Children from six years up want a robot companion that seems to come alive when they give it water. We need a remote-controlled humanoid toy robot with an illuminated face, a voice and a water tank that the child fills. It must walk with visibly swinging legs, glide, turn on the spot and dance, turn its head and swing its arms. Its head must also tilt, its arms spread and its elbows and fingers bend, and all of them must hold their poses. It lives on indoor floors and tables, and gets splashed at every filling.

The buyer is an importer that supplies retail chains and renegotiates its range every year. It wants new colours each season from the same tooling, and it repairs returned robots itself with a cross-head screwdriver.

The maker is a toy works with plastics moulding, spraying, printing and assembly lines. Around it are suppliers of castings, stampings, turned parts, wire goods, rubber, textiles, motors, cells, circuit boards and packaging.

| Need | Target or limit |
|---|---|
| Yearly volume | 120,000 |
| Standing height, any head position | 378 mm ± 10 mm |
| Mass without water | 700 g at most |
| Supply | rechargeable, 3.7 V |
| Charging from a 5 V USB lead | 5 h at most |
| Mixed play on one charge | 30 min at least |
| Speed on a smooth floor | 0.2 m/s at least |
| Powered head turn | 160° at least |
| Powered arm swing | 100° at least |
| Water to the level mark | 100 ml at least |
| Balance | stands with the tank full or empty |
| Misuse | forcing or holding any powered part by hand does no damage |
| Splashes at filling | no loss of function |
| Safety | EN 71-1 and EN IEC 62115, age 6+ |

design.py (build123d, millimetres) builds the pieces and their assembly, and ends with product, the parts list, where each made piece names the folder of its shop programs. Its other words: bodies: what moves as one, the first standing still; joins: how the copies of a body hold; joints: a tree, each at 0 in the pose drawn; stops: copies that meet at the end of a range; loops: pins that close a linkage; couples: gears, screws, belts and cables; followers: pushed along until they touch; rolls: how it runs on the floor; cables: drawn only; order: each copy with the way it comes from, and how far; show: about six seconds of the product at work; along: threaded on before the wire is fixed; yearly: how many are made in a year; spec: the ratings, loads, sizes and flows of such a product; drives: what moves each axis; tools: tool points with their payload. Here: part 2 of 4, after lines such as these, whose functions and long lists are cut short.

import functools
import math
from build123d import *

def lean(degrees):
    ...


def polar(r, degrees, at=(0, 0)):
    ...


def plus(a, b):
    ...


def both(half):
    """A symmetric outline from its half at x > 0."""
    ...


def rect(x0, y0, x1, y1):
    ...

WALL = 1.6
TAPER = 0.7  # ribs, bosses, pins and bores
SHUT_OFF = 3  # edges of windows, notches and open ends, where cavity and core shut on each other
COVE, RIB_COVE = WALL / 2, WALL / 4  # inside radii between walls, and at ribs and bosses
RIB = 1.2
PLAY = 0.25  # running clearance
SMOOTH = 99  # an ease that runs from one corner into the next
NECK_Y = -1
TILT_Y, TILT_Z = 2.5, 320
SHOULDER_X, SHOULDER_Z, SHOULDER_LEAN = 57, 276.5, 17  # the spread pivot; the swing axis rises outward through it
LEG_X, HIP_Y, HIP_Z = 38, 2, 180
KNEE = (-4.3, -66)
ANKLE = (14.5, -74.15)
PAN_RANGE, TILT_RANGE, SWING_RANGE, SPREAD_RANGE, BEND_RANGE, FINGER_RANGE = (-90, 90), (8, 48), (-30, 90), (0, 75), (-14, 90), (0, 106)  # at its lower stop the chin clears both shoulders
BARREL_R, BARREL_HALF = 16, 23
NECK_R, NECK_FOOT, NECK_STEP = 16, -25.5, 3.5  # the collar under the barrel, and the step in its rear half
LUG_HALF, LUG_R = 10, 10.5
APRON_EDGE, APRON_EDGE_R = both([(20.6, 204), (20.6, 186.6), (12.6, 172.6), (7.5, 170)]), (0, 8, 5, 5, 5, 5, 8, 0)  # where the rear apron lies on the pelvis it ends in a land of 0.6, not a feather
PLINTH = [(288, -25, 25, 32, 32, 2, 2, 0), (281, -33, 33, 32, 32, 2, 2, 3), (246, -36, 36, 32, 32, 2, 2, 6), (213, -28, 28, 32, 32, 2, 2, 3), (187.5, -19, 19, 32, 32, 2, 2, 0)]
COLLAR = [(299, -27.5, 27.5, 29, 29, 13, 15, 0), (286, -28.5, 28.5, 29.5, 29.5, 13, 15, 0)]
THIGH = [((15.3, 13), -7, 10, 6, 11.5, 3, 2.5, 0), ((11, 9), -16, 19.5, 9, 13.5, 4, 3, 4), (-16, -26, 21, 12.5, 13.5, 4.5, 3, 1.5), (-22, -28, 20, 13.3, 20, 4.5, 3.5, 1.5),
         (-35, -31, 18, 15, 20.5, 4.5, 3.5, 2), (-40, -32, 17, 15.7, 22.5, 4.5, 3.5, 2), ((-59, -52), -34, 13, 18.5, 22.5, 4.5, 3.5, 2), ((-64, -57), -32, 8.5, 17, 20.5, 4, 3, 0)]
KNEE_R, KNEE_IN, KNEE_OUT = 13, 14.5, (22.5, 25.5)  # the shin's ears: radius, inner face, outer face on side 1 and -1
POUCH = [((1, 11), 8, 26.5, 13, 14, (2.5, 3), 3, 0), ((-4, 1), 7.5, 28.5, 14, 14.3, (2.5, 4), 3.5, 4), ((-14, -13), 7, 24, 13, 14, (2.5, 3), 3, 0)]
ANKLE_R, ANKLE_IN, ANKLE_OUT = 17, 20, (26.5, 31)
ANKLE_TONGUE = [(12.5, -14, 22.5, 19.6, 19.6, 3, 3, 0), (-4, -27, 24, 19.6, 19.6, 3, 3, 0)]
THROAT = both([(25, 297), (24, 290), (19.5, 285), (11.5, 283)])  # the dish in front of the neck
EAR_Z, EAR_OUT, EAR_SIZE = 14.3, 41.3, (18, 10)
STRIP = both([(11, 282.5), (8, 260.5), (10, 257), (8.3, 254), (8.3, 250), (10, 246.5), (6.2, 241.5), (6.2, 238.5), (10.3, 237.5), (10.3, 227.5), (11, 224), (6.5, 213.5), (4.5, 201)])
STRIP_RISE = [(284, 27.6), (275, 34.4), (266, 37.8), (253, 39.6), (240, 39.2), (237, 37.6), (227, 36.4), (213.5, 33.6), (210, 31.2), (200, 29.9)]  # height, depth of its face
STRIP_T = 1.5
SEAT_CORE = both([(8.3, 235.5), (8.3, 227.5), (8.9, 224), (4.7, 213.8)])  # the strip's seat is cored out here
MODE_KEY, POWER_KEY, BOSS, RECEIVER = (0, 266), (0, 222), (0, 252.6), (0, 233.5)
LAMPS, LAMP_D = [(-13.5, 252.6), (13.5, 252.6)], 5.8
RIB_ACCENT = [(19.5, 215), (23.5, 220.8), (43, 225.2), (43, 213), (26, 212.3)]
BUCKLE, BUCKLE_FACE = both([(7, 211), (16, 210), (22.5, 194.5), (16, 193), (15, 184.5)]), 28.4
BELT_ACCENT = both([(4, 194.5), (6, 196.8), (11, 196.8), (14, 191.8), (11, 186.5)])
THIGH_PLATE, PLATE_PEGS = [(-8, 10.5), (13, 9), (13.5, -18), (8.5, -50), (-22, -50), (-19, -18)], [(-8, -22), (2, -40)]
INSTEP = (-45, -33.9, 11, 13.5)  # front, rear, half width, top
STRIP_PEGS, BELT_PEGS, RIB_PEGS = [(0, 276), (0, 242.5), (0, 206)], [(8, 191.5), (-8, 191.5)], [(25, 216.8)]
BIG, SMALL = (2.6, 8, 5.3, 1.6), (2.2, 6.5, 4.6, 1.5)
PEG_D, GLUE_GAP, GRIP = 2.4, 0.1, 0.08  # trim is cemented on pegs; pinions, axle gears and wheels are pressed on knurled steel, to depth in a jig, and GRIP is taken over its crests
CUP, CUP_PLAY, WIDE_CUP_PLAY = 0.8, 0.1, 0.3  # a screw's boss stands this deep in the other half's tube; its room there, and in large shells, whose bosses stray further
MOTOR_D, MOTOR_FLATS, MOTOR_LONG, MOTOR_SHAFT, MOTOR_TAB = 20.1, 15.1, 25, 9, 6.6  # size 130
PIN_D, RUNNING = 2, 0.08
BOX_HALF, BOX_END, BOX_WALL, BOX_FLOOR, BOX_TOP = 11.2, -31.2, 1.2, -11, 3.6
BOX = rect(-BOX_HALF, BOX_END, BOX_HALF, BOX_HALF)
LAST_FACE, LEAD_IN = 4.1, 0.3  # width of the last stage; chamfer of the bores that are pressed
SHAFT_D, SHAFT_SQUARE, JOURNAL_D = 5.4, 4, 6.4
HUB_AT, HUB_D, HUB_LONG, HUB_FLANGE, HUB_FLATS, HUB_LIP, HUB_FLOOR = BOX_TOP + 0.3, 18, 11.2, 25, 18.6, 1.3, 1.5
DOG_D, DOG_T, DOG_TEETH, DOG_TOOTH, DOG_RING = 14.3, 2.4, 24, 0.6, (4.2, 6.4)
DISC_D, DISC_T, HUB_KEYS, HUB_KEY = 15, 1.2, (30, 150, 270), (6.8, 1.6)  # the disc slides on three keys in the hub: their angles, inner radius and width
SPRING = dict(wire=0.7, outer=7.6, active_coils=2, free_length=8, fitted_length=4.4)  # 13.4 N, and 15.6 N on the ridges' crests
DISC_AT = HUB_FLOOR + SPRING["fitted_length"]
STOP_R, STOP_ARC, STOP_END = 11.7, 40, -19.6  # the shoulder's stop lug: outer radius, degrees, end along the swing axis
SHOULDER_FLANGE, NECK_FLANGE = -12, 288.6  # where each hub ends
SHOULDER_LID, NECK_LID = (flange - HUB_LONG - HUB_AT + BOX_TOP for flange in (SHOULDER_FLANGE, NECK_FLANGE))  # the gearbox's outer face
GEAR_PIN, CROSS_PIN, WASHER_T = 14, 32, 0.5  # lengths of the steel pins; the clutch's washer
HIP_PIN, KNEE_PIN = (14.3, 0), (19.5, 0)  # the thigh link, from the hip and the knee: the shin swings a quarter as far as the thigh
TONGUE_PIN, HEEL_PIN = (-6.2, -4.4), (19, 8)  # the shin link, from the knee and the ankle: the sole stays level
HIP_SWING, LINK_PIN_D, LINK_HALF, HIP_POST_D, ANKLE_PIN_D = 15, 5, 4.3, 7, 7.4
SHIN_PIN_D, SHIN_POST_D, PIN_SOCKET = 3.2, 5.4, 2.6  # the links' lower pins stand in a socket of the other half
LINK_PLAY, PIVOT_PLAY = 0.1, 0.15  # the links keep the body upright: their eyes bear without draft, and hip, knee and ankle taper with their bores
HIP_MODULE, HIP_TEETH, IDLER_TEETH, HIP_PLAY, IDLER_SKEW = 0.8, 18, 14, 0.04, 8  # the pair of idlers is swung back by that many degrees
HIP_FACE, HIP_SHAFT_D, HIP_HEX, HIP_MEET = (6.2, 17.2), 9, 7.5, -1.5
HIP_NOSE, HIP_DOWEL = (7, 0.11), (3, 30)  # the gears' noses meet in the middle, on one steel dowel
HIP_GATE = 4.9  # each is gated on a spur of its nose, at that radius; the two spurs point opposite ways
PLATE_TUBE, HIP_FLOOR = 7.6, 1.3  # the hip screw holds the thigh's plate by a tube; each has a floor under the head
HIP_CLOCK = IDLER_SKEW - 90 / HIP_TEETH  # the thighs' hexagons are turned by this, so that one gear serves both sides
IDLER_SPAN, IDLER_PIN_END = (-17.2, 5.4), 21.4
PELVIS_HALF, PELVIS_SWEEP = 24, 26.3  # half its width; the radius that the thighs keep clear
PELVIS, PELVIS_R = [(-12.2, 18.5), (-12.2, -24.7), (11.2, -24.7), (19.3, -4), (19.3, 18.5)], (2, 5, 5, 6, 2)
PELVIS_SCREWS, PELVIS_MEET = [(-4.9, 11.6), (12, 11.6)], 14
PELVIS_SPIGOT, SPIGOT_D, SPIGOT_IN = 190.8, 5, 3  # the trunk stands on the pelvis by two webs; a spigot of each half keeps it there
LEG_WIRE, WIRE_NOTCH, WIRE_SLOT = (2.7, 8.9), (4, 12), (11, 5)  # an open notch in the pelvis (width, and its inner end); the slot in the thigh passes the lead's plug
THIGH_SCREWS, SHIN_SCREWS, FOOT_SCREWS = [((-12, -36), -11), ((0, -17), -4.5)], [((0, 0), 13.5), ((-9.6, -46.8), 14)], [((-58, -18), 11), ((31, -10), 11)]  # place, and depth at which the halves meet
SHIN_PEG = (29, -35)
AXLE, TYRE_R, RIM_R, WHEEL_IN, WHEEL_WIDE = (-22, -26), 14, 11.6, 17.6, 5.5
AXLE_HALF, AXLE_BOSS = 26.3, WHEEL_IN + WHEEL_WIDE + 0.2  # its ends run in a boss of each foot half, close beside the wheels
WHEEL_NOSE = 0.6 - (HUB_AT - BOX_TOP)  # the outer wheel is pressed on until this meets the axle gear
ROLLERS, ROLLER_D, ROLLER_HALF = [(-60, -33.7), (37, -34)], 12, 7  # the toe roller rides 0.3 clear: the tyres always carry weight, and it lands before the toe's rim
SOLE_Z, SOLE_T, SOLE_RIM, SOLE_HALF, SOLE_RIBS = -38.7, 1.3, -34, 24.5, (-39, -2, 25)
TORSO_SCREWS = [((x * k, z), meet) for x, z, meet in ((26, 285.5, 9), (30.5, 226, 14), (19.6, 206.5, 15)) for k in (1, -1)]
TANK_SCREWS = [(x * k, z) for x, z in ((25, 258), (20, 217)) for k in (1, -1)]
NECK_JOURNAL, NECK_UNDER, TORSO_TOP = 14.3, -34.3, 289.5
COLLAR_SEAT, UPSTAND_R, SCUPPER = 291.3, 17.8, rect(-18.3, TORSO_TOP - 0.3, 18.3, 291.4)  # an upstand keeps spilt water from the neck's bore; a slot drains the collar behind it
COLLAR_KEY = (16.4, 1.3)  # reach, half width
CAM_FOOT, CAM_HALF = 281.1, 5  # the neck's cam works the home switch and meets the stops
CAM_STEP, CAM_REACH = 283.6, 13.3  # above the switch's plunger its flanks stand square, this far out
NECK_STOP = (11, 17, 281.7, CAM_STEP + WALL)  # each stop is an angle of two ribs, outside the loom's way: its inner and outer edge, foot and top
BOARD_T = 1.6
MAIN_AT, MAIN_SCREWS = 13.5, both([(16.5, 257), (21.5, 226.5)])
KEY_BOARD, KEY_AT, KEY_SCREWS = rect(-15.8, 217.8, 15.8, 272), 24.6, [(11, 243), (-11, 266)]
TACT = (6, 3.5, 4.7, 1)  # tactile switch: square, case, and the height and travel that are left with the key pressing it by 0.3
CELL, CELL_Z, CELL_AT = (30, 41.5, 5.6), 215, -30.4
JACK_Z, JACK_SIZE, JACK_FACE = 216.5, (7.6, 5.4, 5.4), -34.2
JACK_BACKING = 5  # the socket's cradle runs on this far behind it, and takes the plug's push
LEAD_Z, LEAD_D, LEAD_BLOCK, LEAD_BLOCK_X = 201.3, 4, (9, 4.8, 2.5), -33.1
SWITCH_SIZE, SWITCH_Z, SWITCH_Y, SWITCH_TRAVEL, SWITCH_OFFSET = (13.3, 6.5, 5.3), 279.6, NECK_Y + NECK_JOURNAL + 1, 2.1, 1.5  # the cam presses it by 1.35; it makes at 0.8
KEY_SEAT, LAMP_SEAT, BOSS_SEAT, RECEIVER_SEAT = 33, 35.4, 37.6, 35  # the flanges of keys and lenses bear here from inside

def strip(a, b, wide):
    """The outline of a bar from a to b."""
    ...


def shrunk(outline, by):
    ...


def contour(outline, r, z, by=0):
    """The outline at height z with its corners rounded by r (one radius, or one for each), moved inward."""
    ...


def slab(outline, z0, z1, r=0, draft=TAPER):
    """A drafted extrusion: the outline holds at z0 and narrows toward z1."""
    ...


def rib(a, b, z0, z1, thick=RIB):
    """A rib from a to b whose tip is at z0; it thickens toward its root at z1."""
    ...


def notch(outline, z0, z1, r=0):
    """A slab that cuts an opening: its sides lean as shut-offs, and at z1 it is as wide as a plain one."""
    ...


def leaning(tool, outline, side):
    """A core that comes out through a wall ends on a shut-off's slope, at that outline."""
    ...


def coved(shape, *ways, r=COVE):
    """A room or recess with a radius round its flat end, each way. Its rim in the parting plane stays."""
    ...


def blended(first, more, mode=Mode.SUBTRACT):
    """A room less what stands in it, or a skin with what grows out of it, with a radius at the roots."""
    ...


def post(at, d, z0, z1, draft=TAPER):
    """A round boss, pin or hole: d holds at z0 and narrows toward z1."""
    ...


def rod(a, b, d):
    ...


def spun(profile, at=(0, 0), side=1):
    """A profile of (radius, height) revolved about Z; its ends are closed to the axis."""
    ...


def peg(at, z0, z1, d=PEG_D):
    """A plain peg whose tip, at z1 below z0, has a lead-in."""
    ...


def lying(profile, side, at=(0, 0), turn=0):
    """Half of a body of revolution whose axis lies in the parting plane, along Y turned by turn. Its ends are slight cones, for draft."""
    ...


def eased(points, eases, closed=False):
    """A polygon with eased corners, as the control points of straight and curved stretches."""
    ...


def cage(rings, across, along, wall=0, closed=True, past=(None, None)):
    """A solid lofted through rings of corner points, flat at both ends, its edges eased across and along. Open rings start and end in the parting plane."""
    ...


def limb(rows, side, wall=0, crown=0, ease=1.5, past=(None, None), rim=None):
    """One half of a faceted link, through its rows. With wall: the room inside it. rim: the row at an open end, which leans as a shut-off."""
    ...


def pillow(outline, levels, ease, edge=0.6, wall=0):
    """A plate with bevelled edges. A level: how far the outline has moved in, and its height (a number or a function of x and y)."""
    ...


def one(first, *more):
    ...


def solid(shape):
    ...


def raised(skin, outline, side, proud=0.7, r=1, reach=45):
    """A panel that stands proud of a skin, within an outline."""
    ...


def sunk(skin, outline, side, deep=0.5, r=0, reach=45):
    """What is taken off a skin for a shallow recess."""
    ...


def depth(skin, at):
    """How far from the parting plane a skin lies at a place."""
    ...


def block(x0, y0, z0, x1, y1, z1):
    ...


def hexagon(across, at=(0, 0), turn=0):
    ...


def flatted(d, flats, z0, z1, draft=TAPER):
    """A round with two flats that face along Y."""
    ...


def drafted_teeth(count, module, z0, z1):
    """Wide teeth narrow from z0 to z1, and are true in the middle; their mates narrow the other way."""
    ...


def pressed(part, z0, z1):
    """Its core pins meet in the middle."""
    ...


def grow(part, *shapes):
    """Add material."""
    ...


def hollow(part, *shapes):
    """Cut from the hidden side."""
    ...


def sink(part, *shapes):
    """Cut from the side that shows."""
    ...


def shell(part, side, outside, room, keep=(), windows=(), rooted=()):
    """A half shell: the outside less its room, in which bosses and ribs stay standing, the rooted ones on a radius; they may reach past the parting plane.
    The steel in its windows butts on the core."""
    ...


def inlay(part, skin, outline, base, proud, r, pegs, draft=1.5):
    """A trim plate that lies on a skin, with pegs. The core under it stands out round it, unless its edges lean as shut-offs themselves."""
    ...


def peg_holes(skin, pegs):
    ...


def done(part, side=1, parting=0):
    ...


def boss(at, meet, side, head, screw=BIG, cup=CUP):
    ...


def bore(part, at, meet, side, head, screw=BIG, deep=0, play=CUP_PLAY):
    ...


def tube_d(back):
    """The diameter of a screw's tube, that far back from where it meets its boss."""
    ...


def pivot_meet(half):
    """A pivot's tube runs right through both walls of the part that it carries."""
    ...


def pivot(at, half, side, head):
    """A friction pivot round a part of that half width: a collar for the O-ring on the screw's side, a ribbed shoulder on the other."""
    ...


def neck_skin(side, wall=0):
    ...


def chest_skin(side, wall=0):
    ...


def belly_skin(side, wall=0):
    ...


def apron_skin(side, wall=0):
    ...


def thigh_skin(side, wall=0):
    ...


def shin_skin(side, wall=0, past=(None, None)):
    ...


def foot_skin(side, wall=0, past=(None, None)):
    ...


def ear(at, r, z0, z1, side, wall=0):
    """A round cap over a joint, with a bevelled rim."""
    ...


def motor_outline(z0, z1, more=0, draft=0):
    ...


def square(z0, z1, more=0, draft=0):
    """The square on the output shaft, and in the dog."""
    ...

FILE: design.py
def dog_ridges(z, more=0):
    """A ring of V-teeth with no land between them, so that the spring always seats them again. Greased, they ride over at CLUTCH_SLIP."""
    pitch, radii = 360 / DOG_TEETH, (DOG_RING[0] - 3 * more, DOG_RING[1] + 3 * more)
    section = lambda share, h: contour([polar(r, way * share * pitch) for way, run in ((-1, radii), (1, radii[::-1])) for r in run], 0, h + more)
    ridge = Solid.make_loft([section(0.47, z - 0.09), section(0.08, z + DOG_TOOTH)], ruled=True)
    return [Rot(Z=pitch * k) * ridge for k in range(DOG_TEETH)]


def hub_keys(z0, z1, play=0):
    return [slab(strip(polar(HUB_KEY[0] - play, a), polar(HUB_D / 2, a), HUB_KEY[1] + 2 * play), z0, z1, draft=0) for a in HUB_KEYS]


def make_clutch_hub():
    """A cup that turns in the trunk's wall; its flatted flange is keyed into the shoulder cap or the neck."""
    lip = HUB_LONG - HUB_LIP
    with BuildPart() as part:
        grow(part, flatted(HUB_FLANGE, HUB_FLATS, HUB_LONG, lip, 0), post((0, 0), HUB_D, lip + 0.5, 0))
        hollow(part, solid(post((0, 0), HUB_D - 2.5, HUB_LONG + 1, HUB_FLOOR).cut(*hub_keys(0, DISC_AT + DISC_T - 0.2))), post((0, 0), SHAFT_D + 0.15, HUB_FLOOR + 1, -1, 0))
    return done(part, -1, HUB_LONG)


def make_clutch_disc():
    """The spring presses its ridges into the dog; it slides on keys at its rim, where friction can't lock it."""
    with BuildPart() as part:
        grow(part, post((0, 0), DISC_D, 0, DISC_T, 0), *dog_ridges(DISC_T))
        hollow(part, post((0, 0), SHAFT_D + PLAY, -1, DISC_T + 0.5, 0), *hub_keys(-1, DISC_T + 0.5, RUNNING))
    return done(part)


def make_clutch_dog():
    with BuildPart() as part:
        grow(part, post((0, 0), DOG_D, 0, DOG_T, 0))
        hollow(part, *dog_ridges(0, 0.02), square(-0.5, DOG_T + 0.5), square(-0.1, 0.5, 0.2, 27))
    return done(part)


def make_clutch_spring():
    with BuildPart() as part:
        with BuildSketch():
            Circle(SPRING["outer"] / 2)
            Circle(SPRING["outer"] / 2 - SPRING["wire"], mode=Mode.SUBTRACT)
        extrude(amount=SPRING["fitted_length"])
    return part.part


def idler_places():
    half, reach = (HIP_MODULE * IDLER_TEETH + HIP_PLAY) / 2, HIP_MODULE * (HIP_TEETH + IDLER_TEETH) / 2 + HIP_PLAY
    return {way: polar(reach, IDLER_SKEW - 90 + way * math.degrees(math.asin(half / reach))) for way in (1, -1)}


def link_pin(root, tip, at, middle=0, side=1, more=0):
    """A drafted pin for the thigh link, which has its true size in the link's middle; root and tip are measured from there."""
    way = math.copysign(1, root)
    r = lambda z: (LINK_PIN_D + more) / 2 + way * z * lean(TAPER)
    return spun([(r(root), middle + root), (r(tip), middle + tip + way * LEAD_IN), (r(tip) - LEAD_IN, middle + tip)], at, side)


def pelvis_half(side):
    inner, idlers = side * (PELVIS_HALF - WALL), idler_places()
    with BuildPart() as part:
        keep = [boss(at, PELVIS_MEET, side, -1, SMALL) for at in PELVIS_SCREWS] + [post((0, 0), HIP_SHAFT_D + 3.4, side * (HIP_FACE[1] + 0.2), side * 30, -TAPER)]
        for way, at in idlers.items():  # each idler's post is webbed to two walls
            tip = side * (abs(IDLER_SPAN[way != side]) + 0.2)
            keep += [one(post(at, 4.8, tip, side * 30, -TAPER), *(rib(at, end, tip + side * 0.3, side * 30) for end in ((way * 20, at[1]), (at[0] - way, -26))))]
        shoulder = LEG_X - LINK_HALF - 0.3
        outside = blended(slab(PELVIS, 0, side * PELVIS_HALF, PELVIS_R), [post(HIP_PIN, HIP_POST_D, side * (PELVIS_HALF - 0.5), side * shoulder)], Mode.ADD)
        shell(part, side, [outside], [coved(slab(shrunk(PELVIS, WALL), 0, inner, [max(r - WALL, 1.2) for r in PELVIS_R]), (0, 0, side))], rooted=keep)
        grow(part, link_pin(-LINK_HALF - 1, LINK_HALF, HIP_PIN, LEG_X, side))
        hollow(part, post(HIP_PIN, HIP_POST_D - 2 * WALL, inner - side, side * (shoulder - WALL)))
        hollow(part, post((0, 0), HIP_SHAFT_D + 0.1 + PIVOT_PLAY, side * (HIP_FACE[1] - 0.5), side * (PELVIS_HALF + 1)))
        hollow(part, *(post(at, PIN_D + 0.02, side * ((IDLER_PIN_END if way == side else CROSS_PIN - IDLER_PIN_END) + 0.2), 0, -TAPER) for way, at in idlers.items()))
        for at in PELVIS_SCREWS:
            bore(part, at, PELVIS_MEET, side, -1, SMALL)
        sink(part, slab(rect(LEG_WIRE[0] - WIRE_NOTCH[0] / 2, LEG_WIRE[1] - 1.5, LEG_WIRE[0] + WIRE_NOTCH[0] / 2, 24), side * WIRE_NOTCH[1], side * 30, 1.5, -SHUT_OFF))
        hollow(part, *(leaning(rod((u, PELVIS_SPIGOT - HIP_Z, 0), (u + 3, PELVIS_SPIGOT - HIP_Z, 0), SPIGOT_D + 0.2), shrunk(PELVIS, -0.5), side) for u in (-13.4, 17.5)))
    return done(part, side)


def make_left_pelvis_half():
    return pelvis_half(1)


def make_right_pelvis_half():
    return pelvis_half(-1)


def make_hip_gear():
    """The hip's axle: a gear inside the pelvis, a hexagon in the thigh. With the legs side by side, the marks on the two gears' noses stand in line."""
    shoulder, end = LEG_X - THIGH[1][4], LEG_X + HIP_MEET - 0.1
    with BuildPart() as part:
        grow(part, drafted_teeth(HIP_TEETH, HIP_MODULE, *HIP_FACE[::-1]), post((0, 0), HIP_SHAFT_D + 0.1, HIP_FACE[1] - 0.5, shoulder), slab(hexagon(HIP_HEX), shoulder - 0.5, end))
        grow(part, post((0, 0), HIP_NOSE[0], HIP_FACE[0] + 0.5, HIP_NOSE[1]), rib((3, 0), (HIP_NOSE[0] / 2 + 0.8, 0), HIP_NOSE[1], HIP_FACE[0] + 0.5, 0.8))
        grow(part, rib((0, 3), (0, HIP_GATE + 0.8), HIP_NOSE[1], HIP_FACE[0] + 0.5, WALL))
        hollow(part, post((0, 0), HIP_DOWEL[0] + RUNNING, HIP_DOWEL[1] / 2 + 0.3, -1, -0.5), post((0, 0), HIP_DOWEL[0] - 0.4, HIP_DOWEL[1] / 2, end - 11.5))
        sink(part, post((0, 0), 0.8 * BIG[0] + 0.04, end + 1, end - 10))
    return done(part, 1, HIP_FACE[1])


def make_hip_idler():
    """Half of its length meshes with a hip gear, half with the other idler. Its mould parts in the middle."""
    long = IDLER_SPAN[1] - IDLER_SPAN[0]
    with BuildPart() as part:
        grow(part, *(drafted_teeth(IDLER_TEETH, HIP_MODULE, long / 2, end) for end in (0, long)))
        for way, cut in ((1, sink), (-1, hollow)):
            cut(part, Pos(0, 0, long / 2) * spun([((PIN_D + RUNNING) / 2 + out, z) for out, z in ((0, 0), (0, 7), (0.1, long / 2 + 1))], side=way))
    return done(part, 1, long / 2)


# ======== Legs ========
def plate_face(x, y):
    """The flat outer face of the thigh, on which its plate lies."""
    z0, z1 = THIGH[1][0][0], THIGH[5][0]
    return THIGH[1][3] + (THIGH[5][3] - THIGH[1][3]) * (y - z0) / (z1 - z0)


def shin_link_pin(at, side, half):
    """A post from each half, this far from the seam; the outer one carries the pin."""
    return [post(at, SHIN_POST_D, side * half, side * 30, -TAPER)] + [peg(at, half + 1, -half - PIN_SOCKET, SHIN_PIN_D)] * (side > 0)


def pin_socket(at, d, half):
    return post(at, d + LINK_PLAY, 1 - half, -half - PIN_SOCKET - 0.4, 0)


def thigh_half(side):
    tongue, crank, hip_face = KNEE_IN - 0.3, plus(KNEE, TONGUE_PIN), THIGH[1][4]
    plate_seat = (*BIG[:2], PLATE_TUBE + 0.2, HIP_FLOOR)
    with BuildPart() as part:
        keep = [boss(at, meet, side, 1) for at, meet in THIGH_SCREWS] + [boss((0, 0), HIP_MEET, 1, 1, plate_seat, cup=0)] * (side > 0)
        keep += [post(KNEE, 2 * (KNEE_R + 0.4 + WALL), side * (tongue - WALL), side * 30, -1), post(KNEE, 10.8, side * 8, side * 30, -TAPER)]
        keep += [*shin_link_pin(crank, side, 2), rib(KNEE, crank, side * 8.2, side * 30, 2.4)]
        keep += [post((0, 0), 2 * (PELVIS_SWEEP + WALL), WALL - hip_face, -30, -1)] * (side < 0)
        room = [coved(thigh_skin(side, WALL), (0, -1, 0)), coved(post(KNEE, 2 * (KNEE_R - WALL) - 0.6, 0, side * (tongue - WALL), 1), (0, 0, side))]
        wire_slot = Pos(*LEG_WIRE) * slab(rect(*(k * size / 2 for k in (-1, 1) for size in WIRE_SLOT)), -9, -20, 1.5, -1)
        shell(part, side, [thigh_skin(side), post(KNEE, 2 * KNEE_R - 0.6, 0, side * (tongue + 0.5), 1)], room, keep,
              peg_holes(thigh_skin(1), PLATE_PEGS) if side > 0 else [wire_slot], [post((0, 0), 11.6, HIP_MEET, -20, -TAPER)] * (side < 0))
        sink(part, coved(post(KNEE, 2 * KNEE_R + 0.8, side * tongue, side * 30, -1), (0, 0, -side), r=RIB_COVE))
        journal = tube_d(SHIN_SCREWS[0][1] - side * 7) + PIVOT_PLAY  # the shin's tube narrows outward
        (hollow if side > 0 else sink)(part, post(KNEE, journal, side * 7, side * (tongue + 0.5), side * TAPER))
        if side < 0:  # a scoop clears the pelvis; the hexagon of the hip gear
            scoop = coved(post((0, 0), 2 * PELVIS_SWEEP, -hip_face, -30, -1), (0, 0, 1), r=RIB_COVE)
            sink(part, solid(scoop & block(-40, -40, -40, 40, -16.1, 0)), slab(hexagon(HIP_HEX + 0.1, turn=HIP_CLOCK), -hip_face - 1, 0))
        else:
            bore(part, (0, 0), HIP_MEET, 1, 1, plate_seat)
        for at, meet in THIGH_SCREWS:
            bore(part, at, meet, side, 1)
        stop = HIP_PIN[0] * math.sin(math.radians(HIP_SWING)) + HIP_POST_D / 2 + 0.1  # the link's post ends the stride in this notch
        hollow(part, notch(rect(8.5, -9.3, 26, 16), 0, side * (LINK_HALF + 0.6), 1), notch([(5.5, -60), (22, -60), (22, -41), (8.5, -41)], 0, side * (LINK_HALF + 1), 1),
               solid(notch([plus(KNEE, p) for p in ((-14, -2), (-14, -15), (7, -15), (0, -4.8), (-5, 1))], 0, side * 2.6) - post(KNEE, 20.4, -9, 9, 0)))
        if side < 0:
            hollow(part, notch(rect(9.8, -stop, 26, stop), 0, -14, 1), pin_socket(crank, SHIN_PIN_D, 2))
    return done(part, side)


def thigh_plate():
    rings = lambda wall: pillow(THIGH_PLATE, [(0, 4), (0.4, lambda x, y: plate_face(x, y) + 1.2), (2.6, lambda x, y: plate_face(x, y) + 4.2)], (4, 5, 12, 12, 14, 12), 0.6, wall)
    under = Solid.make_loft([Wire.make_polygon([(x, y, z(x, y)) for x, y in shrunk(THIGH_PLATE, -out)]) for out, z in ((1, lambda x, y: 4), (0.3, lambda x, y: plate_face(x, y) + 0.06))], ruled=True)
    with BuildPart() as part:
        shell(part, 1, [rings(0)], [rings(1.4), under, leaning(thigh_skin(1, -0.05), shrunk(THIGH_PLATE, -1.5), 1)],
              [peg(at, 30, plate_face(*at) - 2.4) for at in PLATE_PEGS] + [post(at, 3.8, plate_face(*at) + 0.35, 30, 0) for at in PLATE_PEGS],
              [sunk(rings, strip(a, b, 5), 1, 0.6) for a, b in (((-16.2, -9.5), (-19.8, -26)), ((13.8, -16), (11.5, -31)))])  # the notch in each edge
        grow(part, *(rod((-12, y, plate_face(0, y) + 3.8), (0, y + 8, plate_face(0, y + 8) + 3.8), 1.8) for y in (-31, -37, -43)))
        grow(part, post((0, 0), PLATE_TUBE, HIP_MEET + HIP_FLOOR, plate_face(0, 0) + 3.4, -TAPER))
        sink(part, post((0, 0), BIG[2], HIP_MEET + 2 * HIP_FLOOR, 30, -TAPER), post((0, 0), BIG[0] + 0.3, HIP_MEET, HIP_MEET + 3 * HIP_FLOOR, 0))
    return done(part, 1, 4)


def make_thigh_link():
    low, middle = plus(KNEE, KNEE_PIN), (11, -35)
    bar = lambda wall: slab([(x + way * (2.9 - wall), y) for way, run in ((1, (HIP_PIN, middle, low)), (-1, (low, middle, HIP_PIN))) for x, y in run], -LINK_HALF, LINK_HALF - wall)
    with BuildPart() as part:
        eyes = [post(at, 8.6, -LINK_HALF, LINK_HALF) for at in (HIP_PIN, low)]
        grow(part, bar(0), *eyes)
        hollow(part, solid(bar(1.4).cut(*(post(at, 8.4, -9, 9, -TAPER) for at in (HIP_PIN, low)))))
        for way, cut in ((1, sink), (-1, hollow)):  # each eye bears on a land in its middle
            cut(part, *(spun([((LINK_PIN_D + LINK_PLAY) / 2 + out, z) for out, z in ((0.02, 0), (0.02, 1.4), (0.12, LINK_HALF + 1))], at, way) for at in (HIP_PIN, low)))
    return done(part, 1, -LINK_HALF)

def make_shin_link():
    low = plus(ANKLE, HEEL_PIN)
    middle = polar(14, bearing(low, TONGUE_PIN), TONGUE_PIN), polar(14, bearing(TONGUE_PIN, low), low)
    with BuildPart() as part:
        grow(part, slab(strip(TONGUE_PIN, low, 4.2), -1.5, 1.5), *(post(at, 6.2, -1.5, 1.5) for at in (TONGUE_PIN, low)))
        grow(part, slab(strip(*middle, 5.4), -1.5, 1.5), slab(strip(*middle, WALL), 1, 4.5))  # against buckling
        hollow(part, *(post(at, SHIN_PIN_D + LINK_PLAY, -2, 2, 0) for at in (TONGUE_PIN, low)))
    return done(part, 1, -1.5)


def shin_half(side):
    knee_out, ankle_out = KNEE_OUT[side < 0], ANKLE_OUT[side < 0]
    skin = functools.partial(shin_skin, side)
    ears = lambda wall: [ear((0, 0), KNEE_R, 0, knee_out, side, wall), ear(ANKLE, ANKLE_R - 0.3, 0, ankle_out, side, wall)]
    with BuildPart() as part:
        keep = [*(boss(at, meet, side, -1) for at, meet in SHIN_SCREWS), post(ANKLE, ANKLE_PIN_D, side * 15.5, side * 40, -TAPER)]
        keep += [rib(polar(6, a, at), polar(-6, a, at), side * z, side * 40) for at, z in (((0, 0), KNEE_IN), (ANKLE, ANKLE_IN)) for a in (45, 135)]
        keep += [link_pin(30, -LINK_HALF - PIN_SOCKET, KNEE_PIN) if side > 0 else post(KNEE_PIN, LINK_PIN_D + 2.6, -LINK_HALF - 0.3, -30, -TAPER)]
        keep += [post(SHIN_PEG, PEG_D, -21, 40, -TAPER) if side > 0 else post(SHIN_PEG, 5, -18.5, -40, -TAPER)]
        keep += [post(ANKLE, 2 * (ANKLE_R + WALL), ankle_out - WALL, 40, -1)] * (side > 0)
        shell(part, side, [skin(0), limb(POUCH, side, rim=0), *ears(0)], [skin(WALL, (None, 0)), limb(POUCH, side, WALL, past=(0, None), rim=0), *ears(WALL)], keep)
        if side > 0:
            slashes = [strip(plus(ANKLE, a), plus(ANKLE, b), 2.6) for a, b in (((-16, 37), (-6, 48)), ((-13, 28), (-1, 42.5)), ((-9.5, 19.5), (5, 37)))]
            sink(part, post(ANKLE, 2 * ANKLE_R + 0.3, ankle_out, 40, -1), post(ANKLE, 3.6 + GLUE_GAP, 40, 23, 0), *(sunk(skin, s, 1, 0.45, 1.2) for s in slashes))
            hollow(part, post(ANKLE, 4.6, 14, ankle_out - 2.8))
        else:
            hollow(part, post(SHIN_PEG, PEG_D + PLAY, -17, -21.5, 0), post(ANKLE, 4.4, -14, -ankle_out + 2.6), link_pin(1, -12.4, KNEE_PIN, more=LINK_PLAY))
            sink(part, spun([(8.6, ankle_out - 0.4), (9.4, ankle_out + 0.1)], ANKLE, -1))
        sink(part, solid(spun([(6.2, knee_out - 0.7), (7, knee_out + 0.1)], side=side) - spun([(4.9, knee_out - 0.8), (3.6, knee_out - 0.25), (1.5, knee_out - 0.05)], side=side)))
        for at, meet in SHIN_SCREWS:
            bore(part, at, meet, side, -1)
        ring = lambda at, r, z: solid(post(at, 2 * r, side * z, 0, -SHUT_OFF) - post(at, 13, -side, side * 40, 0))  # the forks: round the thigh's tongue and the foot's
        hollow(part, ring((0, 0), KNEE_R + 0.45, KNEE_IN), ring(ANKLE, ANKLE_R + 0.55, ANKLE_IN), slab(rect(-21, -8, -9, 0), 0, side * 2.5, draft=SHUT_OFF))
    return done(part, side)


def make_ankle_cap():
    r = ANKLE_R - 0.1
    with BuildPart() as part:
        grow(part, spun([(r, 0), (r - 0.2, 3), (r - 2.2, 4), (r - 2.9, 6.8), (10.2, 7.2), (8.8, 5), (6.6, 5), (5.6, 6.6), (1.6, 6.8), (1, 6)]))
        hollow(part, solid(spun([(r - 1.4, -0.1), (r - 1.6, 2.1), (r - 3.5, 3.1), (r - 4.1, 5.4), (11, 5.6), (9.6, 3.6), (5.8, 3.6), (4.8, 5.1)]) - post((0, 0), 3.6, -1, 9, 0)))
        grow(part, peg((0, 0), 0.5, -4, 3.6))
        sink(part, *(slab(strip(polar(r - 2.6, a), polar(r + 1, a), 1.2), 3.3, 9, draft=-1) for a in range(30, 360, 60)))
    return done(part)


def foot_gearbox_at(hand):
    return Pos(*AXLE, hand * (WHEEL_IN - 0.6 - BOX_TOP)) * Rot(Z=-90) * Rot(Y=90 - 90 * hand)


def foot_half(side):
    skin, (u, v) = functools.partial(foot_skin, side), AXLE
    band = [(-75, -41), (50, -41), (50, -29), (33, -29), (29, -33), (-27, -33), (-35, -24), (-52, -22), (-58, -15), (-75, -15)]
    vamp = [(-62, -30), (50, -30), (50, -13), (30, -13), (22, -22), (-22, -22), (-33, -9), (-50, -7.5), (-62, -17)]
    with BuildPart() as part:
        keep = [boss(at, meet, side, -1) for at, meet in FOOT_SCREWS] + [post(at, 4.4, side * (ROLLER_HALF + 0.3), side * 40, -TAPER) for at in ROLLERS]
        step = post((0, 0), 2 * (ANKLE_R + 0.3 + WALL), side * (ANKLE_IN - 0.4 - WALL), side * 40, -1)  # behind the recess for the shin's ear
        keep += [post(AXLE, 5.2, side * AXLE_BOSS, side * 40, -TAPER), *shin_link_pin(HEEL_PIN, side, 2.2), rib(HEEL_PIN, plus(HEEL_PIN, (5, 0)), side * 2.4, side * 30, 2.6)]
        keep += [rib((u + 9.9, v + BOX_HALF + 0.05), (u + 9.9, -6), 2.6, 40)] * (side > 0)  # the wheels' load is taken on both sides of the axle
        keep += [rib((x, SOLE_RIM - 3), (x, SOLE_RIM + 4), side * (SOLE_HALF + 0.3), side * 40) for x in SOLE_RIBS]
        keep += [rib((x, -31), (x, -6), 5, 40) for x in (u - 16, u - 27)] + [rib((u - 34.5, v + 3), (u - 27, v + 3), 9, 40)] if side > 0 else [rib((u - 27, v - 5), (u - 27, -6), -15, -40), rib((u - 18, v - 5), (u - 18, -6), -15, -40)]
        shell(part, side, [skin(0), limb(ANKLE_TONGUE, side, rim=0), raised(skin, vamp, side, 0.45, 3), raised(skin, band, side, 0.9, 3)],
              [blended(skin(WALL, (None, 0.9)), [step]), limb(ANKLE_TONGUE, side, WALL, past=(0, 0.4), rim=0) - step], keep, rooted=[post((0, 0), 10.6, side * 15.5, side * 40, -TAPER)])
        sink(part, coved(post((0, 0), 2 * ANKLE_R + 0.6, side * (ANKLE_IN - 0.39), side * 40, -1), (0, 0, -side), r=RIB_COVE), post((0, 0), ANKLE_PIN_D + PIVOT_PLAY, side * 15, side * 22, -TAPER))
        for (at, meet), play in zip(FOOT_SCREWS, (WIDE_CUP_PLAY, CUP_PLAY)):  # the heel's cup locates the halves; the toe's lies far from it
            bore(part, at, meet, side, -1, play=play)
        hollow(part, *(post(at, PIN_D + 0.02, side * (CROSS_PIN / 2 + 0.2), 0, -TAPER) for at in ROLLERS), rod((INSTEP[0] + 5.5, -1, 0), (INSTEP[0] + 5.5, 4, 0), PEG_D + 0.1))
        hollow(part, spun([(PIN_D / 2 + 0.5, AXLE_BOSS - 0.1), (PIN_D / 2 + 0.06, AXLE_BOSS + 0.4), (PIN_D / 2 + 0.06, AXLE_HALF + 0.3)], AXLE, side))
        hollow(part, slab(rect(SOLE_RIBS[0] - 2, SOLE_RIM - 0.05, SOLE_RIBS[-1] + 2, SOLE_RIM + SOLE_T + 0.05), side * (SOLE_HALF - 1), side * (SOLE_HALF + 2.3), draft=0))
        hollow(part, solid(slab(rect(HEEL_PIN[0] - 2, HEEL_PIN[1] - 4, 26, 14), 0, side * 2.1) - post(HEEL_PIN, 4.2, -9, 9, 0)))
        if side < 0:
            hollow(part, pin_socket(HEEL_PIN, SHIN_PIN_D, 2.2))
        seat = foot_gearbox_at(1)  # the ribs are stepped to the gearbox and its motor
        hollow(part, seat * (slab(shrunk(BOX, -0.15), BOX_FLOOR, BOX_TOP + 0.05) if side > 0 else motor_outline(-20, BOX_FLOOR - MOTOR_LONG - 0.05, 0.4)))
    return done(part, side)


def make_instep():
    front, rear, half, top = INSTEP
    rings = [[(x, y, z) for x, y in rect(f, -w, rear - z * lean(1), w)] for f, w, z in ((front, half + 1, 0), (front + 1.2, half + 0.3, 5), (front + 4, half - 0.6, 9), (rear - 3.6, half - 1.5, top - 2))]
    with BuildPart() as part:
        skin = lambda wall: cage(rings, [1] * 4, [0, SMOOTH, SMOOTH, 0], wall, past=(0, None))
        beads = [raised(skin, rect(front - 2, k * (half - 3.2), rear - 3.8, k * (half - 2)), 1, 0.4, 0, 15) for k in (1, -1)]
        shell(part, 1, [skin(0), *beads], [skin(1.2)], [peg((front + 5.5, 0), 14, -2.4)])
    return done(part)


def make_sole():
    """A tray that closes the foot."""
    outline, rise = [(x, y * k) for k, run in ((1, 1), (-1, -1)) for x, y in [(-66.3, 10), (-53, SOLE_HALF - 0.4), (35, SOLE_HALF - 0.4), (43, 16)][::run]], SOLE_RIM - SOLE_Z
    tray = lambda half, more=0: rect(SOLE_RIBS[0] - 1.8 - more, -half, SOLE_RIBS[-1] + 1.8 + more, half)
    with BuildPart() as part:
        grow(part, slab(outline, 0, SOLE_T, 2, -1), slab(tray(SOLE_HALF), rise + 0.5, 0.5, 0, 1), slab(tray(SOLE_HALF + 2.2), rise, rise + SOLE_T, 0, 0))
        hollow(part, slab(tray(SOLE_HALF - 1.1, 1), rise + SOLE_T + 0.1, SOLE_T, 0, 1))
        sink(part, solid(slab(tray(SOLE_HALF + 3, 0.2), rise, -1, 0, -SHUT_OFF) - slab(tray(SOLE_HALF - 0.02, 3), rise, -1, 0, 1.2)))
        grow(part, *(rib((x - 2, k * 9.5), (x + 2, k * 9.5), y - SOLE_Z - 2.3, 0.5, 1.6) for x, y in ROLLERS for k in (1, -1)))  # they bear on the rollers' bosses
        sink(part, *(slab(rect(a, -ROLLER_HALF - 0.5, b, ROLLER_HALF + 0.5), -1, 2, 1, 0) for a, b in ((-70, ROLLERS[0][0] + 6.3), (ROLLERS[1][0] - 6.3, 47))))
        sink(part, *(slab(rect(AXLE[0] - 13.2, k * (WHEEL_IN - 0.5), AXLE[0] + 13.2, k * (WHEEL_IN + WHEEL_WIDE + 0.25)), -1, 2, 0) for k in (1, -1)))
    return done(part, -1, SOLE_T)


def make_wheel():
    with BuildPart() as part:
        grow(part, post((0, 0), 2 * RIM_R, 0, WHEEL_WIDE))
        hollow(part, coved(post((0, 0), 2 * RIM_R - 3, -0.1, WHEEL_WIDE - 1.6, 1) - post((0, 0), 5.4, -1, 6, -1), (0, 0, 1)))
        grow(part, post((0, 0), 4.8, 0.5, -WHEEL_NOSE))
        pressed(part, -WHEEL_NOSE, WHEEL_WIDE)
    return done(part)


def make_tyre():
    with BuildPart() as part:
        grow(part, spun([(TYRE_R - 0.5, 0), (TYRE_R, 0.7), (TYRE_R, WHEEL_WIDE - 0.7), (TYRE_R - 0.5, WHEEL_WIDE)]))
        hollow(part, post((0, 0), 2 * RIM_R - 0.8, -1, WHEEL_WIDE + 1, 0))
    return done(part, 1, 0.7)


def make_roller():
    with BuildPart() as part:
        grow(part, spun([(ROLLER_D / 2 - 0.3, -ROLLER_HALF), (ROLLER_D / 2, 0), (ROLLER_D / 2 - 0.3, ROLLER_HALF)]))
        for way, cut in ((1, sink), (-1, hollow)):
            cut(part, solid(post((0, 0), ROLLER_D - 2.8, way * (ROLLER_HALF + 0.1), way * 0.8, 1) - post((0, 0), 4.6, way * 0.5, way * 8, 1)))
        hollow(part, post((0, 0), PIN_D + 0.1, -8, 8, 0))
    return done(part)


# ======== Trunk ========
def on_shoulder(hand, along, up):
    """A place in the trunk, from the spread pivot: outward along the swing axis, and up across it."""
    x, z = polar(up, SHOULDER_LEAN + 90, polar(along, SHOULDER_LEAN, (SHOULDER_X, SHOULDER_Z)))
    return (hand * x, z)


@functools.cache
def strip_drum(below, base=14):
    """The bowed face of the chest strip, or what lies that far under it."""
    profile = [Vector(-14, z, h - below) for z, h in STRIP_RISE]
    edges = [Edge.make_line(*s) if len(s) == 2 else Edge.make_bezier(*s) for s in eased(profile, [0, SMOOTH, SMOOTH, SMOOTH, 0.8, 0.8, 2, 0.8, 0.8, 0])]
    foot = [profile[-1], Vector(-14, profile[-1].Y, base), Vector(-14, profile[0].Y, base), profile[0]]
    return Solid.extrude(Face(Wire(edges + [Edge.make_line(a, b) for a, b in zip(foot, foot[1:])])), (28, 0, 0))


def buckle(wall=0):
    return pillow(BUCKLE, [(-1, 0), (-0.3, BUCKLE_FACE - 1.6), (1, BUCKLE_FACE)], 0.8, 0.5, wall)


def sector(r, x0, x1, low, high):
    """Part of a round about X, between two angles from +Y toward +Z."""
    fan = [(0, 0), *(polar(2 * r, low + (high - low) * k / 3) for k in range(4))]
    return rod((x0, 0, 0), (x1, 0, 0), 2 * r) & Solid.extrude(Face(Wire.make_polygon([(x0 - 1, *p) for p in fan])), (x1 - x0 + 2, 0, 0))


def torso_half(side):
    inner, floor = SHOULDER_LID - BOX_TOP + BOX_FLOOR, NECK_LID - BOX_TOP + BOX_FLOOR
    apron = apron_skin(side, 0) if side > 0 else solid(apron_skin(side, 0) & slab(APRON_EDGE, -18, -30, APRON_EDGE_R))
    skins = [chest_skin(side, 0), belly_skin(side, 0), apron, buckle() if side > 0 else limb(PLINTH, side)]
    rooms = [chest_skin(side, WALL), coved(belly_skin(side, WALL), (0, -1, 0)), apron_skin(side, WALL), buckle(WALL) if side > 0 else coved(limb(PLINTH, side, WALL), (0, 1, 0), (0, -1, 0))]
    with BuildPart() as part:
        keep = [boss(at, meet, side, -1) for at, meet in TORSO_SCREWS]
        keep += [post((0, PELVIS_SPIGOT), SPIGOT_D, -HIP_Y - PELVIS[-(side < 0)][0] - side * SPIGOT_IN, side * 40, -TAPER)]
        keep += [rib((0, PELVIS_SPIGOT - 7), (0, PELVIS_SPIGOT + 7), 10.7, 40, WALL) if side > 0 else rib((0, PELVIS_SPIGOT - 10), (0, PELVIS_SPIGOT), -21.8, -40, WALL)]  # braces the spigot
        keep += [rib((LEAD_BLOCK_X + LEAD_BLOCK[2] + 0.7, LEAD_Z - 3.5), (LEAD_BLOCK_X + LEAD_BLOCK[2] + 0.7, LEAD_Z + 2.4), side * (LEAD_D / 2 + 0.1), side * 40),  # the pocket of the lead's end block
                 rib((LEAD_BLOCK_X - 1, LEAD_Z), (LEAD_BLOCK_X + LEAD_BLOCK[2] + 0.7, LEAD_Z), side * (LEAD_BLOCK[0] / 2 + 0.05), side * 40)]
        for hand in (1, -1):  # cradles of the shoulder gearboxes
            across = [rib(on_shoulder(hand, inner - 2.4, up), on_shoulder(hand, SHOULDER_LID + 2.4, up), side * 6, side * 40) for up in (10.3, -11.5)]
            keep += [slab([on_shoulder(hand, *p) for p in rect(STOP_END - 0.1, -5, -15, 6)], 5 * side, side * 40, draft=-TAPER)]  # the seat of the arm's stop
            keep += [blended(rib(on_shoulder(hand, inner + 5, BOX_HALF + 2.2), on_shoulder(hand, inner + 5, BOX_END - 2.2), side * 7, side * 39), across, Mode.ADD)]
        keep += [rib((JACK_FACE - 1.5, JACK_Z), (JACK_FACE + JACK_SIZE[0] + JACK_BACKING, JACK_Z), -0.3, -40)] * (side < 0)  # the charging socket's cradle
        keep += [rib((JACK_FACE + 4, JACK_Z - 4.4), (JACK_FACE + 4, JACK_Z + 4.4), side * 0.3, side * 40)]
        keep += [rib((k * 5, 274.6), (k * (BOX_HALF + 5), 274.6), 7, 40) for k in (1, -1)] if side > 0 else [rib((-BOX_HALF - 2, 268), (BOX_HALF + 2, 268), -18, -40)]  # the neck gearbox's cradle
        if side > 0:
            keep += [boss(at, KEY_AT + BOARD_T, 1, -1, SMALL) for at in KEY_SCREWS]
            near, far, foot, top = NECK_STOP
            angle = [(near, foot), (near + RIB, foot), (near + RIB, CAM_STEP), (far, CAM_STEP), (far, top), (near, top)]
            keep += [slab([(k * x, z) for x, z in angle], CAM_HALF + 2, 40, draft=-TAPER) for k in (1, -1)]  # the neck's stops
            keep += [slab(rect(-10.5, BOSS[1], 10.5, MODE_KEY[1] - 4), LAMP_SEAT + 0.5, 45, 1, -5)]  # backs the strip's seat
            keep += [post(at, LAMP_D + 3.6, LAMP_SEAT, 45, -1) for at in LAMPS] + [post(at, 4.6, KEY_AT + BOARD_T, 45, -TAPER) for at in [(-x, z) for x, z in KEY_SCREWS]]
        else:
            keep += [post(at, 2 * BIG[0] + 0.3, -23.5, -40, -TAPER) for at in TANK_SCREWS] + [boss(at, MAIN_AT, -1, 1, SMALL) for at in MAIN_SCREWS]
            keep += [rib(at, tube, MAIN_AT - 1.5, -40, 0.9) for at, (tube, _) in zip(MAIN_SCREWS[1:3], TORSO_SCREWS[2:4])]  # webs steady the board's lower posts
            keep += [rib((SWITCH_OFFSET - 7, SWITCH_Z - 0.57), (SWITCH_OFFSET + 7, SWITCH_Z - 0.57), -SWITCH_Y - 0.5, -40, 1), rib((-9, floor - MOTOR_LONG - 0.7), (9, floor - MOTOR_LONG - 0.7), -25.2, -40)]  # above and under the neck drive
            keep += [rib((x, NECK_LID + 0.25), (x, SWITCH_Z + 5), -SWITCH_Y - 1.5, -40) for x in (SWITCH_OFFSET + k * (SWITCH_SIZE[0] / 2 + 0.8) for k in (1, -1))]
            keep += [rib((k * (CELL[0] / 2 + 1.2), CELL_Z + 10), (k * (CELL[0] / 2 + 1.2), CELL_Z + 17), -25, -40) for k in (1, -1)]  # the cell's bay
        more = solid(slab(shrunk(STRIP, 0.4), 24.5, 45, 0) & strip_drum(STRIP_T - 0.2)) if side > 0 else limb(COLLAR, side, ease=8)  # the chest strip's seat, or the collar
        cored = [solid(slab(SEAT_CORE, 20, 45, 1, TAPER) & strip_drum(STRIP_T + WALL))] if side > 0 else []
        windows = [*(post(at, PEG_D + GLUE_GAP, 45, 24, 0) for at in STRIP_PEGS + BELT_PEGS), *(post(at, LAMP_D + GLUE_GAP, 45, 34, 0) for at in LAMPS), *peg_holes(belly_skin(1), both(RIB_PEGS)),
                   slab(rect(-7.2, 259, 7.2, 273), 29, 45, 1.5, -TAPER), post(BOSS, 9.4, 33, 45, -TAPER)] if side > 0 else []
        pad = raised(functools.partial(apron_skin, side), rect(-8, 167.5 if side > 0 else 168.4, 8, 186), side, 0.8)
        shell(part, side, [*skins, more, pad], rooms + cored, keep, windows)
        if side > 0:
            hollow(part, slab(both([(4.8, 237.6), (4.8, 230.6), (7.6, 226.1), (7.6, 220.9), (4.6, 215.1)]), 24, 39, 1))  # behind the receiver and the power key
            sink(part, solid(slab(shrunk(STRIP, -0.15), 24.5, 45, 0, -TAPER) - strip_drum(STRIP_T + 0.02)))
            sink(part, sunk(functools.partial(chest_skin, 1), THROAT, 1, 0.5, (0, 6, 8, 8, 8, 8, 6, 0)))
            hollow(part, *(post(at, LAMP_D + 2.3, LAMP_SEAT, 30, -3) for at in LAMPS))
            for at in KEY_SCREWS:
                bore(part, at, KEY_AT + BOARD_T, 1, -1, SMALL)
        else:  # the collar's dish, and its rim that rises toward the tank
            dish = [(305, -26, 26, 27.4, 27.4, 12, 14, 0), (294.5, -25.5, 25.5, 27.4, 27.4, 12, 14, 1), (SCUPPER[0][1], -20, 20, 26.6, 26.6, 7.5, 10, 0)]
            slope = Solid.extrude(Face(Wire.make_polygon([(-34, 294.3, 0), (-34, 298, -27), (-34, 298.4, -34), (-34, 310, -34), (-34, 310, 0)])), (68, 0, 0))
            slope &= slab(rect(-33, 290, 33, 307), 0, -35, draft=SHUT_OFF)
            hollow(part, limb(dish, -1, ease=8), slope)
            sink(part, *(post(at, 0.8 * BIG[0] + 0.04, -33, -24.6) for at in TANK_SCREWS), *(post(at, 3.2, -33, -5) for at in MAIN_SCREWS))
            sink(part, solid(slab(SCUPPER, -0.5, -35, 0, -SHUT_OFF) & slab(rect(-25, SCUPPER[0][1], 25, 300), -0.5, -35, 0, -TAPER)))
            for at in MAIN_SCREWS:
                bore(part, at, MAIN_AT, -1, 1, SMALL, 14)
        upstand = Pos(0, 0, -NECK_Y) * UPRIGHT * spun([(UPSTAND_R + 0.1, TORSO_TOP - 1.6), (UPSTAND_R - 0.1, COLLAR_SEAT - 0.15), (NECK_JOURNAL, COLLAR_SEAT)])
        grow(part, upstand & block(-30, 280, 0, 30, 300, side * 30))
        for at, meet in TORSO_SCREWS:
            bore(part, at, meet, side, -1, play=WIDE_CUP_PLAY)
        journal = rod((0, TORSO_TOP - 3, -NECK_Y), (0, TORSO_TOP + 3.5, -NECK_Y), 2 * NECK_JOURNAL + 0.4)
        cuts = [leaning(journal, rect(-20, 280, 20, TORSO_TOP + 3), side) if side > 0 else journal, slab(rect(-BOX_HALF - 0.1, floor, BOX_HALF + 0.1, NECK_LID), 0, -NECK_Y + (BOX_HALF + 0.05 if side > 0 else BOX_END - 0.05), draft=0)]
        cuts += [block(-COLLAR_KEY[0] - 0.1, COLLAR_SEAT - 1.2, 0, COLLAR_KEY[0] + 0.1, TORSO_TOP + 3, side * (COLLAR_KEY[1] + 0.1))]
        track = Pos(SHOULDER_X, SHOULDER_Z) * Rot(Z=SHOULDER_LEAN) * sector(STOP_R + PLAY, STOP_END - 1, -13, -SWING_RANGE[1] - 0.3, STOP_ARC - SWING_RANGE[0] + 0.3)  # a stop lug runs in it
        for hand in (1, -1):
            hub = rod((*on_shoulder(hand, STOP_END - 1.2, 0), 0), (*on_shoulder(hand, -13, 0), 0), HUB_D + 0.3)
            cuts += [leaning(tool, [on_shoulder(hand, *p) for p in rect(-26, -16, -14.2, 16)], side) for tool in (track if hand > 0 else track.mirror(Plane.YZ), hub)]
            cuts += [slab([on_shoulder(hand, *p) for p in rect(inner - 0.1, BOX_END - 0.1, SHOULDER_LID + 0.1, BOX_HALF + 0.1)], 0, side * (BOX_HALF + 0.05), draft=0)]
        pelvis = TRUNK.inverse() * PELVIS_AT * slab([(u, v + 1.5 * (v > 0)) for u, v in shrunk(PELVIS, -0.2)], -30, 30, PELVIS_R, 0)  # the pelvis stands in this notch
        pelvis = leaning(solid(pelvis & slab(rect(-28, 150, 28, HIP_Z + PELVIS[0][1] + 1.4), 0, side * 30)), rect(-PELVIS_HALF - 1.5, 162, PELVIS_HALF + 1.5, 210), side)
        cuts += [pelvis - post((0, PELVIS_SPIGOT), SPIGOT_D + 0.6, 30, -30, 0)]
        cuts += [*(leaning(rod((-42, z, 0), (x, z, 0), d), rect(-41, 190, 0, 230), side) for x, z, d in ((-31, LEAD_Z, LEAD_D), (JACK_FACE, JACK_Z, 4.4))),
                 block(JACK_FACE - 0.05, JACK_Z - JACK_SIZE[1] / 2 - 0.05, 0, JACK_FACE + JACK_SIZE[0] + 0.05, JACK_Z + JACK_SIZE[1] / 2 + 0.05, side * (JACK_SIZE[2] / 2 + 0.05))]
        hollow(part, *map(solid, cuts))
        if side < 0:  # a web under each lower screw's tube stands on the pelvis
            for (x, z), _ in TORSO_SCREWS[-2:]:
                seat = HIP_Z + PELVIS[0][1] - (abs(x) - 1) * lean(TAPER) + 0.03
                web = slab(rect(x - 0.6, seat - 1, x + 0.6, z - 3.3), -HIP_Y - PELVIS[0][0], 1.1 - PLINTH[0][4], draft=-TAPER)
                heel = slab(rect(-30, seat, 30, z - 1), -HIP_Y - PELVIS[-1][0], -35, draft=-SHUT_OFF)  # behind the pelvis its foot has draft
                grow(part, solid(web & (block(-40, seat, -40, 40, z, 40) + heel)))
    return done(part, side)


def make_torso_front():
    return torso_half(1)


def make_torso_back():
    return torso_half(-1)


def key_outlines(more=0):
    return (rect(-4.8 - more, MODE_KEY[1] - 4.8 - more, 4.8 + more, MODE_KEY[1] + 4.8 + more), hexagon(9.6 + 2 * more, POWER_KEY))


def make_chest_strip():
    prism, base = slab(STRIP, 25, 45, 0, 1.5), 25
    with BuildPart() as part:
        grow(part, solid(prism & strip_drum(0)), spun([(7.9, 38.3), (7.4, 40.3), (4.8, 40.9), (4, 40)], BOSS), pillow(hexagon(15.5, POWER_KEY), [(0, 33.4), (0.2, 35.4), (1.2, 36.6)], 0.5, 0.3))
        hollow(part, solid(slab(shrunk(STRIP, -0.6), base, 45, 0, SHUT_OFF) & strip_drum(STRIP_T)).cut(*(slab(o, KEY_SEAT, 45, 1, -TAPER) for o in key_outlines(1.3)), post(BOSS, 8.8, BOSS_SEAT, 45, 0), post(RECEIVER, 7, RECEIVER_SEAT, 45, 0)))
        hollow(part, slab(key_outlines(1.3)[1], 25, KEY_SEAT, 1, 0))
        grow(part, *(peg(at, depth(strip_drum(0.7), at), depth(strip_drum(0), at) - 4.4) for at in STRIP_PEGS))
        sink(part, solid(slab(both([(6, 281.5), (5, 277.6)]), 26, 45, 0, -1) - strip_drum(0.5)), *(slab(strip(polar(5, a, BOSS), polar(8.2, a, BOSS), 1), 39.9, 45, 0, -1) for a in (65, 90, 115, 270)))
        sink(part, *(slab(o, KEY_SEAT - 0.5, 45, 1, -TAPER) for o in key_outlines(0.23)), post(BOSS, LAMP_D + GLUE_GAP, 45, 36, 0), post(RECEIVER, 4.4 + GLUE_GAP, 45, 34, 0))
    return done(part, 1, base)


def key(outline, top):
    """A key with a flange under the strip and a stem that stands on its switch."""
    at, foot = [sum(c) / len(outline) for c in zip(*outline)], KEY_AT + BOARD_T + TACT[2]
    with BuildPart() as part:
        grow(part, slab(shrunk(outline, -1.1), KEY_SEAT - 1, KEY_SEAT, 1, 0), pillow(outline, [(0, KEY_SEAT - 0.5), (0.1, top - 0.6), (0.7, top)], 1.2, 0.2))
        hollow(part, solid(slab(shrunk(outline, 1.2), KEY_SEAT - 1.1, top - 1.4, 0.5, 1) - post(at, 3, 30, 45, -TAPER)))
        grow(part, post(at, 3.04, KEY_SEAT - 0.5, foot, 0))
    return done(part, 1, KEY_SEAT - 1)


def make_mode_key():
    return key(key_outlines()[0], 39)


def make_power_key():
    return key(key_outlines()[1], 37.6)


def lens(d, high):
    with BuildPart() as part:
        dome = lambda r, top: [(r, -0.1 * (r < d / 2)), *((r * math.cos(a), top - r * 0.8 + r * 0.8 * math.sin(a)) for a in (k * math.pi / 16 for k in range(8)))]
        grow(part, spun(dome(d / 2, high)), post((0, 0), d + 2, -1, 0, 0) + post((0, 0), d - 0.4, -0.5, 0.5, 0))
        hollow(part, post((0, 0), d - 2.3, -1.1, high - 1.9, 1))
    return done(part, 1, -1)


def make_lamp_dome():
    return lens(LAMP_D, 4.6)


def make_receiver_window():
    return lens(4.4, 3.4)


def rib_accent():
    with BuildPart() as part:
        inlay(part, functools.partial(belly_skin, 1), RIB_ACCENT, 11, 1.1, 0.8, RIB_PEGS)
    return done(part, 1, 11)


def make_belt_accent():
    with BuildPart() as part:
        grow(part, pillow(BELT_ACCENT, [(0, BUCKLE_FACE), (0.1, BUCKLE_FACE + 0.7), (0.7, BUCKLE_FACE + 1.3)], 0.5, 0.2), *(peg(at, BUCKLE_FACE + 0.5, BUCKLE_FACE - 2.4) for at in BELT_PEGS))
    return done(part, 1, BUCKLE_FACE)


def make_collar_ring():
    """The neck's thrust ring: it lies on the trunk's upstand, round the journal."""
    high = TILT_Z + NECK_FOOT - COLLAR_SEAT - 0.25
    with BuildPart() as part:
        grow(part, spun([(UPSTAND_R - 0.1, 0), (UPSTAND_R - 0.2, 1), (17, 2.2), (15.8, high)]))
        grow(part, *(block(k * (NECK_JOURNAL + 0.5), -NECK_Y - COLLAR_KEY[1], 0.5, k * COLLAR_KEY[0], -NECK_Y + COLLAR_KEY[1], -1.1) for k in (1, -1)))  # keys that lie in the trunk's seam
        hollow(part, post((0, 0), 2 * NECK_JOURNAL + 0.4, -1, 5))
    return done(part)

# ======== Neck and head ========
def neck_half(side):
    axis, flange = (-TILT_Y, 0), NECK_FLANGE - TILT_Z
    with BuildPart() as part:
        stem = lying([(NECK_JOURNAL, NECK_FOOT + 1), (NECK_JOURNAL, NECK_UNDER + 0.5), (NECK_JOURNAL - 0.5, NECK_UNDER), (NECK_JOURNAL - 2, NECK_UNDER - 0.1)], side, axis)
        room = lying([(NECK_JOURNAL - 1.45, NECK_FOOT + NECK_STEP + 3), (NECK_JOURNAL - 1.5, flange - HUB_LIP + 0.4)], side, axis)
        keep = pivot((0, 0), LUG_HALF, side, -1) + [rib((-12, flange + 0.75), (8, flange + 0.75), side * 9, side * 20)]
        keep += [post((0, 0), 7, LUG_HALF, 40, -TAPER)] * (side > 0)
        keep += [slab(rect(axis[0] + k * (HUB_FLATS / 2 - 0.2), flange - 3, axis[0] + k * 15, flange), 0, side * 20, draft=-TAPER) for k in (1, -1)]  # keys for the hub's flats
        shell(part, side, [neck_skin(side), stem], [neck_skin(side, WALL), room], keep)
        for foot, corner in ((CAM_FOOT, 11.8), (CAM_STEP, CAM_REACH)):  # the ramp for the switch, and the flank for the stop
            cam = [(axis[0] + r, NECK_UNDER + 0.3, side * h) for r, h in ((10.3, 0), (NECK_JOURNAL - 0.05, 0), (NECK_JOURNAL - 0.15, 1.2), (corner, CAM_HALF), (10.2, CAM_HALF))]
            grow(part, Solid.extrude(Face(Wire.make_polygon(cam)), (0, -6, 0)) & slab(rect(0, foot - TILT_Z, 20, 0), 0, side * 9, draft=1))
        bore(part, (0, 0), pivot_meet(LUG_HALF), side, -1, deep=BARREL_HALF - LUG_HALF - 1)
        sink(part, solid(slab(rect(axis[0], NECK_FOOT - 0.5, 20, NECK_FOOT + NECK_STEP), 0, side * 20, draft=-TAPER) - rod((axis[0], -40, 0), (axis[0], -10, 0), 2 * NECK_JOURNAL)))
        reach, raised_to = LUG_R + 0.16, 179 - TILT_RANGE[1]  # the window's two edges stop the lug
        sweep = [(0, 0), (0, -reach), (-24, -reach), polar(27, 150), polar(24, raised_to, polar(reach, raised_to - 90)), polar(reach, raised_to - 90)]
        hollow(part, solid(notch(sweep, 0, side * (LUG_HALF + 0.6)) - post((0, 0), 14, -20, 20, 0)),
               leaning(rod((axis[0], flange - 6, 0), (axis[0], flange - 0.2, 0), HUB_D + 0.2), rect(-20, flange - 5, 20, 0), side), slab(rect(axis[0] - 12.7, flange - 5, axis[0] - 8, flange + 0.5), 0, side * 2.1, draft=0))
        groove = slab(rect(axis[0] - HUB_FLATS / 2 - 0.09, flange - HUB_LIP - 0.17, axis[0] + HUB_FLATS / 2 + 0.09, flange + 0.17), 0, side * 14)
        hollow(part, solid(groove & rod((axis[0], flange + 1, 0), (axis[0], flange - 3, 0), HUB_FLANGE + 0.2)))
    return done(part, side)


def make_left_neck_half():
    return neck_half(1)


def make_right_neck_half():
    return neck_half(-1)


def ear_frame(k):
    """Z runs out through the head's side."""
    return Location(Plane((0, EAR_Z, 0), x_dir=(0, 1, 0), z_dir=(k, 0, 0)))


def ear_outline(more=0):
    return shrunk(rect(-EAR_SIZE[0] / 2, -EAR_SIZE[1] / 2, EAR_SIZE[0] / 2, EAR_SIZE[1] / 2), -more), EAR_SIZE[1] / 2 + more - 0.1
